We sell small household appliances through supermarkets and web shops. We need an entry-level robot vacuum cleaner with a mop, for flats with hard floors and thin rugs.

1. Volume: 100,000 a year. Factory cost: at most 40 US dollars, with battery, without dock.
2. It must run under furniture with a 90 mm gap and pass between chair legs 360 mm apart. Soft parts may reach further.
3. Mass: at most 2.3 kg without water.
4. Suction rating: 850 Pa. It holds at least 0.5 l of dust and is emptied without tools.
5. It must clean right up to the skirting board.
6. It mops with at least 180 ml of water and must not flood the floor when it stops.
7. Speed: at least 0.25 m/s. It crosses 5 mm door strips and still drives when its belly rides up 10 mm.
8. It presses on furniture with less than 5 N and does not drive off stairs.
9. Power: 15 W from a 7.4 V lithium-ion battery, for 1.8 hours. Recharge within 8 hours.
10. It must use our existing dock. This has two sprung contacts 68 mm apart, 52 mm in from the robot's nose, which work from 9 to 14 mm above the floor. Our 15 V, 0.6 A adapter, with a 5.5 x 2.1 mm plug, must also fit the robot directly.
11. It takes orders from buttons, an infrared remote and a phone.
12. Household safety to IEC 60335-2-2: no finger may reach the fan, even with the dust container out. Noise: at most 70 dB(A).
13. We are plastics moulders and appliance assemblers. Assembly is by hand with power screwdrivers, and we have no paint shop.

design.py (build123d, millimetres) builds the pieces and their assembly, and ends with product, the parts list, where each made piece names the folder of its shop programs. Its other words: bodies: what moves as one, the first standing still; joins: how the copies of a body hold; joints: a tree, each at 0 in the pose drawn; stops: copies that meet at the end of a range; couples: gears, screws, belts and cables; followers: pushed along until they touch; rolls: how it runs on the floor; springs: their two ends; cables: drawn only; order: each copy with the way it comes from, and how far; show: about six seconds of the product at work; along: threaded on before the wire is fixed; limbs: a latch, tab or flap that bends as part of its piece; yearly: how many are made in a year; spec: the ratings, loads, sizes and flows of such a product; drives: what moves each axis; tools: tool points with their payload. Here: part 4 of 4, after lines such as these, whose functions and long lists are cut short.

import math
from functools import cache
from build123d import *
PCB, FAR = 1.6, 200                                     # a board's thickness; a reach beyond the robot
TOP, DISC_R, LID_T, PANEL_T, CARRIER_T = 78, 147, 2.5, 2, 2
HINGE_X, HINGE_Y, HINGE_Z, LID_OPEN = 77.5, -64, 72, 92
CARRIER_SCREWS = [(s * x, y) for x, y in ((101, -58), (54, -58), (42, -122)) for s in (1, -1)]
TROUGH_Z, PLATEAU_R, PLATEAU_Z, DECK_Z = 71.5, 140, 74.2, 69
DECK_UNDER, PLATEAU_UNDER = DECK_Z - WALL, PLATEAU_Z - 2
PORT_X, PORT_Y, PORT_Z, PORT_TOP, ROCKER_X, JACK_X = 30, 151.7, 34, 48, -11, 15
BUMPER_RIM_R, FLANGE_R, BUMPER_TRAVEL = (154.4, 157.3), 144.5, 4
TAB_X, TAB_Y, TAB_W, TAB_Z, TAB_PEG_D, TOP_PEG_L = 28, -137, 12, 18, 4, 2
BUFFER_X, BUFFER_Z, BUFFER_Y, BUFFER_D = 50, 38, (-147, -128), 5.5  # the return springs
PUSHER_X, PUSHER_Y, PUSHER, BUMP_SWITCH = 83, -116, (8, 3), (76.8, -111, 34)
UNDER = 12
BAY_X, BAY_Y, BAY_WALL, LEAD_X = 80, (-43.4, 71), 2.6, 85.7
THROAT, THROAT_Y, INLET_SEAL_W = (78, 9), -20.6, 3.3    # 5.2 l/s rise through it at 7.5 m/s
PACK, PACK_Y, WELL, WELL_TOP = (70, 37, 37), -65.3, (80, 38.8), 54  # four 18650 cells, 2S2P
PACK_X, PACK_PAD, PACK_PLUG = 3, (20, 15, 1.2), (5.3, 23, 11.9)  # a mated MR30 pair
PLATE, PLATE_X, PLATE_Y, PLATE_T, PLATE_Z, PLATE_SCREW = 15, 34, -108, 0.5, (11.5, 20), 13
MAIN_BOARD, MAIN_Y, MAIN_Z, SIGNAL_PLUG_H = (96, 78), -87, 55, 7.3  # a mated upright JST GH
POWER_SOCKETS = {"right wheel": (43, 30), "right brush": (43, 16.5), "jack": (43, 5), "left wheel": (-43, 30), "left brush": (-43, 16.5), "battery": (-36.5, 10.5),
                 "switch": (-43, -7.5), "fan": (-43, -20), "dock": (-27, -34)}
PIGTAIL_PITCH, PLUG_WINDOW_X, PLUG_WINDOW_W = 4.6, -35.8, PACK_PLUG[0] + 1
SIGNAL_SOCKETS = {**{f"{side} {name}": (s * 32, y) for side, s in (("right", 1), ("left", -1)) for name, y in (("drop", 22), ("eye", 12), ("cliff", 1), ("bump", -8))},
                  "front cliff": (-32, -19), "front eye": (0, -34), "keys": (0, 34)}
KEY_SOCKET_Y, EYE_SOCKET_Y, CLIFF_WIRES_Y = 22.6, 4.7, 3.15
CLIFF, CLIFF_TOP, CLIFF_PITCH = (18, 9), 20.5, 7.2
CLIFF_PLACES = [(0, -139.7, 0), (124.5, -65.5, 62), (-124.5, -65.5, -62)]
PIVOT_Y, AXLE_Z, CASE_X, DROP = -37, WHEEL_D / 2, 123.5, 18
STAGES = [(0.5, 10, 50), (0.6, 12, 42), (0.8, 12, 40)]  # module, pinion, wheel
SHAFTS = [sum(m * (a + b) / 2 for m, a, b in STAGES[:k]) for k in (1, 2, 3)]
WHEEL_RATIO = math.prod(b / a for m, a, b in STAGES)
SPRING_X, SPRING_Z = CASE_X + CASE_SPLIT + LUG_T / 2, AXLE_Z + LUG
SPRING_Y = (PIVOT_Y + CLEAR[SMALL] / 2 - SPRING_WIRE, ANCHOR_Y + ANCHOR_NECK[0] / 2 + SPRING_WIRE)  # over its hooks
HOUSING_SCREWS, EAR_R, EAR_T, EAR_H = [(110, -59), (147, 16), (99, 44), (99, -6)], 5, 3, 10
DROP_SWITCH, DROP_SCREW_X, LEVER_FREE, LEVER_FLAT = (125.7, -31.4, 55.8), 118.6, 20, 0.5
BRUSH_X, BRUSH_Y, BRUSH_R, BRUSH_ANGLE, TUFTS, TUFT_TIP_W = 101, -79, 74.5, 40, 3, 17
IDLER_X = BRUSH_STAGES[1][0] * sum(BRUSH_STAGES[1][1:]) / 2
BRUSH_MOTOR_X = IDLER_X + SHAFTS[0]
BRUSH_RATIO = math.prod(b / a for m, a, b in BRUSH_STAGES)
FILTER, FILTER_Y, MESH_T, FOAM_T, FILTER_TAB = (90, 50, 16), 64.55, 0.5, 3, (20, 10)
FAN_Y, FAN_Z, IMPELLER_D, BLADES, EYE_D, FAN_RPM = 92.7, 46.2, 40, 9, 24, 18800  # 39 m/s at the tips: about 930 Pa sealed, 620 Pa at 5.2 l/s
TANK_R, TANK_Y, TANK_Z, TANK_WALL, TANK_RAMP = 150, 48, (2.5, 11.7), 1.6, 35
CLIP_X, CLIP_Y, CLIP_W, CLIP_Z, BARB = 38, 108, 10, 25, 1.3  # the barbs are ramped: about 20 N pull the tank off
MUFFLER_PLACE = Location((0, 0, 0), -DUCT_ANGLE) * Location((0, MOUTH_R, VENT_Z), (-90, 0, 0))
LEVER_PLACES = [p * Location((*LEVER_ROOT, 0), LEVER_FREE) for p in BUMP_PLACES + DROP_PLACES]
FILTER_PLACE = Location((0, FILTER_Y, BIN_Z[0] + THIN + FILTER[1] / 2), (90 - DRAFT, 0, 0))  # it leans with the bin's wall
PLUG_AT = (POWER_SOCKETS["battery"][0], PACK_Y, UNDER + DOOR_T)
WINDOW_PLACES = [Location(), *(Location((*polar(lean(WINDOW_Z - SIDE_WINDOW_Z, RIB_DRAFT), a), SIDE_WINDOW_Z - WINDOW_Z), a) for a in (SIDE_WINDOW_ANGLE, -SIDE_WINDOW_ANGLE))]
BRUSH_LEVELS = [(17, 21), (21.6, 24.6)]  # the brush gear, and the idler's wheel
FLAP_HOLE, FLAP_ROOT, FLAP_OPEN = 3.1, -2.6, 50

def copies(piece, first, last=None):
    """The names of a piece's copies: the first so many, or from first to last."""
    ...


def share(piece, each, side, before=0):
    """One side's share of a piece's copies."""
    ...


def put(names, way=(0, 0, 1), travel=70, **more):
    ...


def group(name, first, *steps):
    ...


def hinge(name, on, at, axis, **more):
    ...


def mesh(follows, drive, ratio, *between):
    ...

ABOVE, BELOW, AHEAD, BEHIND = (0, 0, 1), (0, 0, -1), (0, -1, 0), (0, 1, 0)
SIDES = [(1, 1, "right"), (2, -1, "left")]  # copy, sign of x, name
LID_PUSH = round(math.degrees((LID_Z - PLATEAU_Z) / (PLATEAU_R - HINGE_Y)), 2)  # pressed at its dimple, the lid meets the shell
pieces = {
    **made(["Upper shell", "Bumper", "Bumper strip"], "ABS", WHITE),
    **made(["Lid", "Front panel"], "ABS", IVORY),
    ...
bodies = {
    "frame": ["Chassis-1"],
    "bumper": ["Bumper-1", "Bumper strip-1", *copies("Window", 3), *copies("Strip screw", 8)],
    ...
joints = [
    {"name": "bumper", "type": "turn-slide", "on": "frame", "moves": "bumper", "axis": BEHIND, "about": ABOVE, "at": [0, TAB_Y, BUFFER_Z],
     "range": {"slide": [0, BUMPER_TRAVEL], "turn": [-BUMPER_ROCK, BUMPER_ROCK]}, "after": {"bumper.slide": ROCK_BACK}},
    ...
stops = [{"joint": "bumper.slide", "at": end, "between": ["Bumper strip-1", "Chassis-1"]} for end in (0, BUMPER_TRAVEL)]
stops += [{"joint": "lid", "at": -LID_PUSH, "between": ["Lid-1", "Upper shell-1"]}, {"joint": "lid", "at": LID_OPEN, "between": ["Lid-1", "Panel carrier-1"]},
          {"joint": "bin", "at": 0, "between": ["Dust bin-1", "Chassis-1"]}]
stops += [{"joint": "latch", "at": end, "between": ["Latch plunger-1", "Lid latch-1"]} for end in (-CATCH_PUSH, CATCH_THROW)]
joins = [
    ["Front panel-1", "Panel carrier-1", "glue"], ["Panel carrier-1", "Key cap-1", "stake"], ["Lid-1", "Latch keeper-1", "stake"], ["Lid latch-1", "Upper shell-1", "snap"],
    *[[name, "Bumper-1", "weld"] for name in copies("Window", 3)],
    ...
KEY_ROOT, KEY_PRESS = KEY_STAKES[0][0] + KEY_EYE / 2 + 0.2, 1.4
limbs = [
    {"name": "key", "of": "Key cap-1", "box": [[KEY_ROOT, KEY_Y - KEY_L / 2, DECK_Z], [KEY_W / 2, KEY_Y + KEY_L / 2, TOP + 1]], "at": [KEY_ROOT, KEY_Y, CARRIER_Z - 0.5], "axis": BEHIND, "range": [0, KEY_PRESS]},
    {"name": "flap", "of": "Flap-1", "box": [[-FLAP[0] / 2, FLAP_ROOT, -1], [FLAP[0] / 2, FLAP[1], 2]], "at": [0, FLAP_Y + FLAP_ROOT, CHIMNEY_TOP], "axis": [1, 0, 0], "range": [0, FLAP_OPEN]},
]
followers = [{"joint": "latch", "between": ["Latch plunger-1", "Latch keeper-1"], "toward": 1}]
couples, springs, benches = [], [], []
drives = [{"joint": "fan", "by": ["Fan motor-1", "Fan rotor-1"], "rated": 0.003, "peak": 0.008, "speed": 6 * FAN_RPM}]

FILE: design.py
for n, s, side in SIDES:
    arm, wheel_body, brush = f"{side} arm", f"{side} wheel", f"{side} brush"
    cover, housing, out, inward = f"{side.title()} gear cover-1", f"{side.title()} wheel housing-1", (s, 0, 0), (-s, 0, 0)
    bodies |= {
        arm: [f"Gear case-{n}", cover, f"Wheel motor-{n}", f"Axle bush-{n}", *share("Case screw", 3, n), *share("Motor screw", 2, n), *share("Gear pin", 2, n)],
        wheel_body: [f"Axle-{n}", f"Axle gear-{n}", f"Wheel-{n}", f"Tyre-{n}", f"Wheel washer-{n}", f"Wheel screw-{n}"],
        f"{side} second gear": [f"Second gear-{n}"], f"{side} first gear": [f"First gear-{n}"], f"{wheel_body} rotor": [f"Wheel rotor-{n}", f"Pinion-{n}"],
        brush: [f"Brush gear-{n}", f"Brush hub-{n}", f"Brush screw-{n}", *share("Tuft", TUFTS, n)],
        f"{side} idler": [f"Brush idler-{n}"], f"{brush} rotor": [f"Brush rotor-{n}", f"Pinion-{n + 2}"],
        f"{side} bump lever": [f"Switch lever-{n}"], f"{side} drop lever": [f"Switch lever-{n + 2}"],
    }
    bump, drop = (LEVER_PLACES[k] for k in (n - 1, n + 1))
    joints += [
        hinge(arm, "frame", (s * CASE_X, PIVOT_Y, AXLE_Z), (-1, 0, 0), range=[0, DROP], lifted=True, holds_by="load", after={brush: 360 / TUFTS / 2}),
        *(hinge(name, arm, (s * CASE_X, PIVOT_Y + u, AXLE_Z), (1, 0, 0)) for name, u in zip((f"{wheel_body} rotor", f"{side} first gear", f"{side} second gear", wheel_body), (0, *SHAFTS))),
        *(hinge(name, "frame", (s * (BRUSH_X - u), BRUSH_Y, BRUSH_LEVELS[0][1]), ABOVE) for name, u in ((brush, 0), (f"{side} idler", IDLER_X), (f"{brush} rotor", BRUSH_MOTOR_X))),
        hinge(f"{side} bump lever", "frame", bump.position, bump.z_axis.direction, range=[1 - LEVER_FREE, 0]),
        hinge(f"{side} drop lever", "frame", drop.position, drop.z_axis.direction, range=[LEVER_FLAT - LEVER_FREE, 0]),
    ]
    stops += [{"joint": arm, "at": 0, "between": [cover, housing]}, {"joint": arm, "at": DROP, "between": [cover, "Chassis-1"]}]
    steps = [b / a for m, a, b in STAGES]
    couples += [
        mesh(f"{side} second gear", wheel_body, steps[2], f"Second gear-{n}", f"Axle gear-{n}"),
        mesh(f"{side} first gear", f"{side} second gear", steps[1], f"First gear-{n}", f"Second gear-{n}"),
        mesh(f"{wheel_body} rotor", f"{side} first gear", steps[0], f"Pinion-{n}", f"First gear-{n}"),
        mesh(f"{side} idler", brush, BRUSH_RATIO / steps[0], f"Brush idler-{n}", f"Brush gear-{n}"),
        mesh(f"{brush} rotor", f"{side} idler", steps[0], f"Pinion-{n + 2}", f"Brush idler-{n}"),
    ]
    followers += [{"joint": f"{side} bump lever", "between": [f"Switch lever-{n}", "Bumper-1"], "toward": 1},
                  {"joint": f"{side} drop lever", "between": [f"Switch lever-{n + 2}", cover], "toward": 1}]
    springs += [{"copy": f"Wheel spring-{n}", "from": [arm, [s * SPRING_X, SPRING_Y[0], SPRING_Z]], "to": ["frame", [s * SPRING_X, SPRING_Y[1], SPRING_Z]]},
                {"copy": f"Bumper spring-{n}", "from": ["bumper", [s * BUFFER_X, BUFFER_Y[0], BUFFER_Z]], "to": ["frame", [s * BUFFER_X, BUFFER_Y[1], BUFFER_Z]]}]
    # Wheel: 2 mN m running and 10 stalled, times the ratio and 70%. Brush: 1.6 and 6 mN m, times the ratio and 80%.
    drives += [{"joint": wheel_body, "by": [f"Wheel motor-{n}", f"Wheel rotor-{n}"], "rated": round(0.002 * WHEEL_RATIO * 0.7, 2), "peak": round(0.01 * WHEEL_RATIO * 0.7, 1), "speed": 540},
               {"joint": brush, "by": [f"Brush motor-{n}", f"Brush rotor-{n}"], "rated": round(0.0016 * BRUSH_RATIO * 0.8, 2), "peak": round(0.006 * BRUSH_RATIO * 0.8, 2), "speed": 900}]
    joins += [[f"Axle bush-{n}", f"Gear case-{n}", "press"], [f"Axle gear-{n}", f"Axle-{n}", "press"],
              [f"Tyre-{n}", f"Wheel-{n}", "overmould"], [f"Dust strip-{n}", housing, "glue"],
              *[[f"Brush hub-{n}", name, "overmould"] for name in share("Tuft", TUFTS, n)]]
    # The pinions go on with retaining compound, once their motors are screwed in
    joins += [[f"Pinion-{n}", f"Wheel rotor-{n}", "glue"], [f"Pinion-{n + 2}", f"Brush rotor-{n}", "glue"]]
    benches += [
        group(f"{side} axle", f"Axle-{n}", put(f"Axle gear-{n}", out, 15)),
        group(f"{side} tyred wheel", f"Wheel-{n}", put(f"Tyre-{n}", inward, 20)),
        group(f"{side} wheel arm", f"Gear case-{n}", put(f"Axle bush-{n}", out, 15), put([f"Wheel motor-{n}", f"Wheel rotor-{n}"], inward, 35), put(share("Motor screw", 2, n), out, 20),
              put(f"Pinion-{n}", out, 15), put(share("Gear pin", 2, n), out, 20), put(f"First gear-{n}", out, 20), put(f"Second gear-{n}", out, 20), put(f"@{side} axle", out, 35),
              put(cover, out, 25), put(share("Case screw", 3, n), out, 20), put(f"@{side} tyred wheel", inward, 50), put(f"Wheel washer-{n}", inward, 20), put(f"Wheel screw-{n}", inward, 20)),
        group(f"{side} housing", housing, put([f"Microswitch-{n + 2}", f"Switch lever-{n + 2}"], BELOW, 35), put(share("Drop switch screw", 2, n), inward, 20)),
        group(f"{side} brush lid", f"Brush case lid-{n}", put([f"Brush motor-{n}", f"Brush rotor-{n}"], ABOVE, 20), put(share("Motor screw", 2, n, 4), BELOW, 15),
              put(f"Pinion-{n + 2}", BELOW, 15)),
        group(f"{side} gearbox", f"Brush case-{n}", put(f"Idler pin-{n}", ABOVE, 20), put(f"Brush gear-{n}", ABOVE, 30), put(f"Brush idler-{n}", ABOVE, 20), put(f"@{side} brush lid", ABOVE, 20)),
        group(f"{side} side brush", share("Tuft", TUFTS, n), put(f"Brush hub-{n}", ABOVE, 15)),
    ]

order = [
    {"put": ["Chassis-1"]},
    put(copies("Charging plate", 2)), put(copies("Plate screw", 4)), put(copies("Drop sensor holder", 3)), put(copies("Drop sensor board", 3)),
    group("caster wheel", "Caster fork-1", put("Caster stem-1", BELOW, 45), put("Stem clip-1", ABOVE, 8), put("Caster roller-1", BELOW, 25), put("Roller pin-1", (1, 0, 0), 35)),
    put("@caster wheel", BELOW, 50),
    put("Power switch-1", BEHIND, 30), put("Charging jack-1", BEHIND, 25), put("Jack nut-1", AHEAD, 12), put("Inlet seal-1"),
    *benches,
    put("@right gearbox"), put("@left gearbox"), put(copies("Gearbox screw", 6)),
    put("@right wheel arm"), put("@left wheel arm"), put("@right housing"), put("@left housing"), put(copies("Housing screw", 2 * len(HOUSING_SCREWS))),
    put(copies("Wheel spring", 2), ABOVE, 20), put(copies("Anchor washer", 2)), put(copies("Anchor screw", 2)), put(copies("Dust strip", 2)),
    group("shrouded impeller", "Impeller-1", put("Impeller shroud-1", AHEAD, 15)),
    group("fan unit", "Scroll-1", put(["Fan motor-1", "Fan rotor-1"], BEHIND, 45), put(copies("Fan motor screw", 3), BEHIND, 25), put("@shrouded impeller", AHEAD, 25),
          put("Scroll cover-1", AHEAD, 15), put("Fan seal-1", AHEAD, 15), put(copies("Grommet", 2), AHEAD, 25), put("Grommet-3", BEHIND, 15), put("Muffler foam-1", MUFFLER_PLACE.z_axis.direction, 15)),
    put("@fan unit"), put(copies("Fan washer", 3)), put(copies("Fan screw", 3)),
    put(["Microswitch-1", "Switch lever-1"]), put(["Microswitch-2", "Switch lever-2"]), put(copies("Switch screw", 2)),
    put("Main board-1"), put(copies("Main board screw", 4)),
    group("filter", "Filter frame-1", *(put(name, -FILTER_PLACE.z_axis.direction, 25) for name in ("Filter mesh-1", "Filter foam-1", "Pleated filter-1", "Filter seal-1"))),
    group("gasketed cover", "Bin cover-1", put("Cover gasket-1", BELOW, 20)),
    group("full bin", "Dust bin-1", put("Flap-1", ABOVE, 35), put("@filter", ABOVE, 60), put("@gasketed cover", ABOVE, 25)),
    put("@full bin"),
    group("panel", "Panel carrier-1", put("Key cap-1", BELOW, 15), put("Front panel-1", ABOVE, 15)),
    group("lid with keeper", "Lid-1", put("Latch keeper-1", BELOW, 25)),
    group("top", "Upper shell-1", put(["Lid latch-1", "Latch plunger-1", "Latch magnet-1"], ABOVE, 30), put(copies("Eye board", 3), BELOW, 40), put(copies("Eye hood", 3), BELOW, 40),
          put(copies("Eye board screw", 6), BELOW, 40), put("Key board-1", ABOVE, 15), put(copies("Key board screw", 2), ABOVE, 20), put("@lid with keeper", ABOVE, 30),
          put("@panel", ABOVE, 20), put(copies("Carrier screw", len(CARRIER_SCREWS)), BELOW, 55)),
    put("@top"), put(copies("Shell screw", 6), BELOW, 80),
    group("glazed bumper", "Bumper-1", *(put(name, (place * Rot(0, 0, 90)).x_axis.direction, 15) for name, place in zip(copies("Window", 3), WINDOW_PLACES)),
          put(copies("Bumper spring", 2), BEHIND, 25)),
    {"put": ["@glazed bumper"], "path": [[0, 0, TOP_PEG_L], [0, -170, 0]]}, put("Bumper strip-1", BELOW, 30), put(copies("Strip screw", 8), BELOW, 30),
    group("padded battery", "Battery-1", put("Battery pad-1", ABOVE, 10)), put("@padded battery", BELOW, 60), put("Battery plug-1", BELOW, 25),
    put("Battery door-1", BELOW, 20), put(copies("Door screw", 2), BELOW, 25),
    put("Scraper-1", BELOW, 20), put("Nozzle-1", BELOW, 20), put(copies("Nozzle screw", 3), BELOW, 25),
    put(copies("Felt washer", 2), BELOW, 15), put("@right side brush", BELOW, 20), put("@left side brush", BELOW, 20), put(copies("Brush screw", 2), BELOW, 25),
    group("mop", "Tank-1", put("Tank bottom-1", BELOW, 15), put(copies("Wick", 3), BELOW, 15), put("Tank plug-1", ABOVE, 15), put("Air valve-1", ABOVE, 15),
          *(put([f"Hook tape-{k}", f"Loop tape-{k}"], BELOW, 10) for k in (1, 2, 3)), put("Mop cloth-1", BELOW, 10)),
    put("@mop", BELOW, 40),
]


def lead(d, colours, *points, start="frame"):
    """Wires of diameter d, one of each colour, bundled round a way through points; the first point lies on the body named."""
    colours = colours.split()
    ways = [(Vector(b) - Vector(a)).normalized() for a, b in zip(points, points[1:])]
    headings = [ways[0], *((a + b).normalized() for a, b in zip(ways, ways[1:])), ways[-1]]
    radius = d / 2 / math.sin(math.pi / len(colours)) if colours[1:] else 0
    across, wires = Vector(1, 2, 3), [[] for _ in colours]
    for k, (point, heading) in enumerate(zip(points, headings)):
        across = (across - heading * across.dot(heading)).normalized()
        for n, wire in enumerate(wires):
            at = Vector(point) + across.rotate(Axis((0, 0, 0), heading), n * 360 / len(wires)) * radius
            wire.append(["frame" if k else start, [round(v, 2) for v in at], [round(v, 3) for v in heading]])
    return [{"d": d, "finish": f"{colour} plastic", "through": wire} for colour, wire in zip(colours, wires)]


def sided(s, *points):
    return [(s * x, y, z) for x, y, z in points]


def into_edge(name, aside=0):
    """The last two points of a lead whose plug goes into a socket at the main board's edge."""
    (x, y), z = POWER_SOCKETS[name], MAIN_Z + PCB + 2.7
    if name == "dock":
        return [(x + aside, MAIN_Y - MAIN_BOARD[1] / 2 - reach, z) for reach in (4, 0)]
    reaches, rise = ((8, 3.4), 1) if name == "switch" else ((4, 0), 0)
    return [(math.copysign(MAIN_BOARD[0] / 2 + reach, x), MAIN_Y + y + aside, z + rise) for reach in reaches]


def into_top(name, way):
    """The last points of a lead that comes from that way, under the deck, and bends down into an upright plug."""
    x, y = SIGNAL_SOCKETS[name]
    return [(x + reach * way[0], MAIN_Y + y + reach * way[1], z) for reach, z in ((7, LOOM_Z), (2, LOOM_Z - 0.2), (0, MAIN_Z + PCB + SIGNAL_PLUG_H))]


# Supply rails
#   7.4 V, 2 A running, 4 A for the moment of a stall: battery (protection board, thermistor) - AWG 20 lead - MR30 plug (15 A) - soldered AWG 20 lead - 5 A fuse -
#     VH socket (10 A) - AWG 20 switch lead - rocker switch - VM. The rocker cuts all drives.
#   15 V, 0.6 A: dock plates or jack - dock and jack leads - diode - LT3652 charger (0.8 A) - fuse - battery. A divider tells the controller that it is docked.
#     The jack's plug has three ways, one of them empty, so that it fits no brush socket.
#   3.3 V, 0.5 A: AP63203 from VM or from the dock, for controller, gyroscope, radio and sensors.
# Loads and inputs
#   Wheel motors, 0.25 A and 1 A stalled: a DRV8251 bridge each (4.5 to 48 V), which brakes by shorting; their Hall encoders share the wheel leads.
#   Brush motors, 0.14 A and 0.5 A stalled: an AO3400A each, over a shunt that shows a jam; brush leads.
#   Fan, 1 A: its own driver board, with speed and tacho wires; fan lead.
#   Bump and wheel-drop switches, eye boards, drop sensors and keys: inputs of the STM32, each by a lead of its own. The start key stops the drives.
# The key and eye leads have service loops: they are plugged in while the top is held 80 mm over the chassis.
LOOM_Z = DECK_UNDER - 1.05
TWO, FOUR, FIVE = "green black", "red black white yellow", "red black white yellow blue"
leads = [
    lead(0.9, FOUR, (6, 112.3, FAN_Z + 7), (4, 117, 53.5), (-6, 119.5, 55), (-25, 116, 58), (-55, 102, 60), (-80, 84, 60), (-LEAD_X, 60, 60), (-LEAD_X, 14, 60), (-87, 0, 60), (-95.5, -30, 60),
         (-96, -68, 60), (-86, -94, 60), (-66, -106, 59.5), *into_edge("fan")),
    *(lead(1.8, "red", (ROCKER_X + 3.5 * k, PORT_Y - 17.1, PORT_Z), (-13 + 2 * k, 127, 38 + k), (-25, 117, 46 + k), (-55, 101, 52 + k), (-80, 83, 54 + k), (-LEAD_X, 60, 54 + k), (-LEAD_X, 14, 54 + k),
           (-87, 0, 54 + k), (-96, -28, 55 + k), (-97, -62, 55 + k), (-89, -85, 55 + k), (-72, -94.5 + 2 * k, 58), *into_edge("switch", 2 * k)) for k in (1, -1)),
    lead(1.1, "red black", (JACK_X, PORT_Y - 13, PORT_Z), (17, 131, 34), (27, 119, 35), (41, 114, 37), (52, 110, 37.3), (84, 103, 37.3), (100, 97, 40), (104, 82, 49), (94, 69, 57), (LEAD_X, 58, 59),
         (LEAD_X, 45, 59), (LEAD_X, 14, 59), (87, 0, 59), (95.5, -30, 59), (96, -64, 58), (84, -79, 57), (63, -81, 59), *into_edge("jack", 1)),
    lead(1.2, "red", (5 - PLATE_X, -121, PLATE_Z[1]), (-29, -122.5, 29), (-31, -130, 45), (-28.5, -135.5, 53), (-28, -134, 57.8), *into_edge("dock", -1)),
    lead(1.2, "black", (PLATE_X - 5, -121, PLATE_Z[1]), (28, -122.5, 30), (16, -128, 39), (-12, -129, 41), (-23, -134, 47), (-25.5, -135.5, 53), (-26, -134, 57.8), *into_edge("dock", 1)),
    lead(0.7, FOUR, (0, CLIFF_PLACES[0][1] + CLIFF_WIRES_Y, CLIFF_TOP + PCB), (-2, -136.5, 30), (-14, -135, 36), (-32, -136, 46), (-39, -134, 58), (-37.5, -128, 64.3), (-34, -120, LOOM_Z), *into_top("front cliff", (0, -1))),
    lead(0.7, FIVE, (0, -128.3, 49.8), (1, -123, 50.3), (6, -116, 51), (14, -108, 50), (12, -97, 48), (0, -93, 47), (-14, -99, 47), (-21, -112, 47.5), (-21, -127, 51), (-19.5, -131, 58), (-17, -127, 64),
         (-12, -122.5, LOOM_Z), *into_top("front eye", (-1, 0))),
    lead(0.7, FIVE, (0, -81.4, DECK_Z - 2.1), (0, -77, 66.3), (6, -73, 65), (16, -79, 64.8), (20, -98, 64.8), (12, -111, 64.8), (-10, -111, 64.8), (-20, -98, 64.8), (-18, -76, 64.8), (-6, -66, 65.3),
         *into_top("keys", (0, -1))),
]
for k, (d, colour) in enumerate(((1.8, "red"), (1.8, "black"), (1.2, "yellow"))):  # from the pack to the plug beside it, and in a fold up to the board; the plug comes out through the door
    (x, y, z), half, bow = PLUG_AT, PACK_PLUG[1] / 2, 6.2 - 2.2 * k
    pole, lane, pad_y = z + 2.5 + 3.5 * k, x + 2 * k - 1.8, MAIN_Y + POWER_SOCKETS["battery"][1] + (k - 1) * PIGTAIL_PITCH
    ends = [[(x, y + s * half, pole), (x, y + s * (half + 0.7 * bow), pole + 1.5), (lane, y + s * (half + bow), 26 + k)] for s in (1, -1)]
    leads += [lead(d, colour, *ends[0], (x, y + 7 + bow, 37), (PACK_X - PACK[0] / 2, y + 4 + bow, 41)),
              lead(d, colour, *ends[1], (lane, y - 9, 31.5), (lane, y - 2.5, 37), (lane, y - 6, 43), (x, pad_y + 1, 48), (x, pad_y, MAIN_Z))]
for n, s, side in SIDES:
    leads += [
        lead(0.85, FIVE, *sided(s, (88, PIVOT_Y, 46.3), (88, -39, 51), (87, -46, 54), (85, -53.5, 51.5), (76, -56.5, 49.5), (65, -57, 50.5), (59, -57, 53.5), (56, -57, 57.5)), *into_edge(f"{side} wheel"), start=f"{side} arm"),
        lead(1.1, "red", *sided(s, (70, BRUSH_Y + 11, 50.7), (68.5, -69, 53.5), (60, -69.5, 58)), *into_edge(f"{side} brush", 1)),
        lead(1.1, "black", *sided(s, (70, BRUSH_Y - 11, 50.7), (69, -88, 54), (65, -78, 56), (59, -72.5, 58.5)), *into_edge(f"{side} brush", -1)),
        lead(0.7, TWO, *sided(s, (DROP_SWITCH[0], -21.9, 61), (125.5, -22.5, 65), (121, -25, 68), (112, -29, 67), (101, -44, 63.5), (97, -63, 62.8), (88, -71, 63.5), (72, -72, 64.5), (52, -66.5, LOOM_Z)),
             *into_top(f"{side} drop", (s, 0))),
        lead(0.7, FIVE, *sided(s, (109.4, -67, 49.8), (103, -64, 49.5), (95, -66, 47), (92, -78, 40), (96, -96, 37), (94, -107, 43), (82, -104, 53), (72, -88, 62), (56, -76.5, 65)), *into_top(f"{side} eye", (s, 0))),
        lead(0.7, FOUR, *sided(s, (121.9, -64.1, CLIFF_TOP + PCB), (120.5, -64.5, 29), (112, -70, 35), (100, -78, 44), (89, -85, 53), (74, -90, 64), (54, -86, 65.2)), *into_top(f"{side} cliff", (s, 0))),
        lead(0.7, TWO, *sided(s, (BUMP_SWITCH[0], -101.5, BUMP_SWITCH[2]), (76.5, -98.6, 37.5), (75, -99, 50), (66, -100, 62.5), (54, -102, 65.7), (42, -102.5, LOOM_Z)),
             *into_top(f"{side} bump", (0.4 * s, -0.9))),
    ]

SWEEP = {"right brush": -1080, "left brush": 1080, "fan": 3600}

product = {
    "name": "Robot vacuum cleaner with mop",
    "yearly": 100000,
    "pieces": pieces,
    "bodies": bodies,
    "joins": joins,
    "joints": joints,
    "limbs": limbs,
    "stops": stops,
    "couples": couples,
    "followers": followers,
    "springs": springs,
    "drives": drives,
    "tools": [{"on": "Tank-1", "at": [0, CLIP_Y, TANK_Z[1]], "payload_kg": 0.185}],  # the water
    "rolls": {"along": AHEAD, "wheels": [["right wheel", "Tyre-1"], ["left wheel", "Tyre-2"], ["roller", "Caster roller-1"]]},
    "cables": [wire for wires in leads for wire in wires],
    "order": order,
    "show": [
        {"move": {"key": KEY_PRESS}, "seconds": 0.2},
        {"move": {"key": 0, "flap": FLAP_OPEN}, "seconds": 0.2},
        {"move": {"roll": 400, **SWEEP}, "seconds": 2.5, "steady": True},
        {"move": {"bumper.slide": BUMPER_TRAVEL}, "seconds": 0.3},
        {"move": {"roll": 250, "bumper.slide": 0, **{joint: 1.5 * turn for joint, turn in SWEEP.items()}}, "seconds": 1.2},
        {"move": {"flap": 0, "lid": -LID_PUSH}, "seconds": 0.2},
        {"move": {"lid": LID_OPEN}, "seconds": 1},
        {"move": {"bin": 60}, "seconds": 1},
    ],
    "spec": {"grams": 2000, "size": [None, None, TOP], "volts": 7.4, "watts": 15, "run_hours": 1.8,
             "flows": [{"of": "air", "bar": 0.0085, "in": [0, THROAT_Y, UNDER + 1], "out": [0, FILTER_Y - FILTER[2] - 3, FAN_Z], "open": {"flap": FLAP_OPEN}, "shut": {"flap": 0}, "bore": 6}]},
}
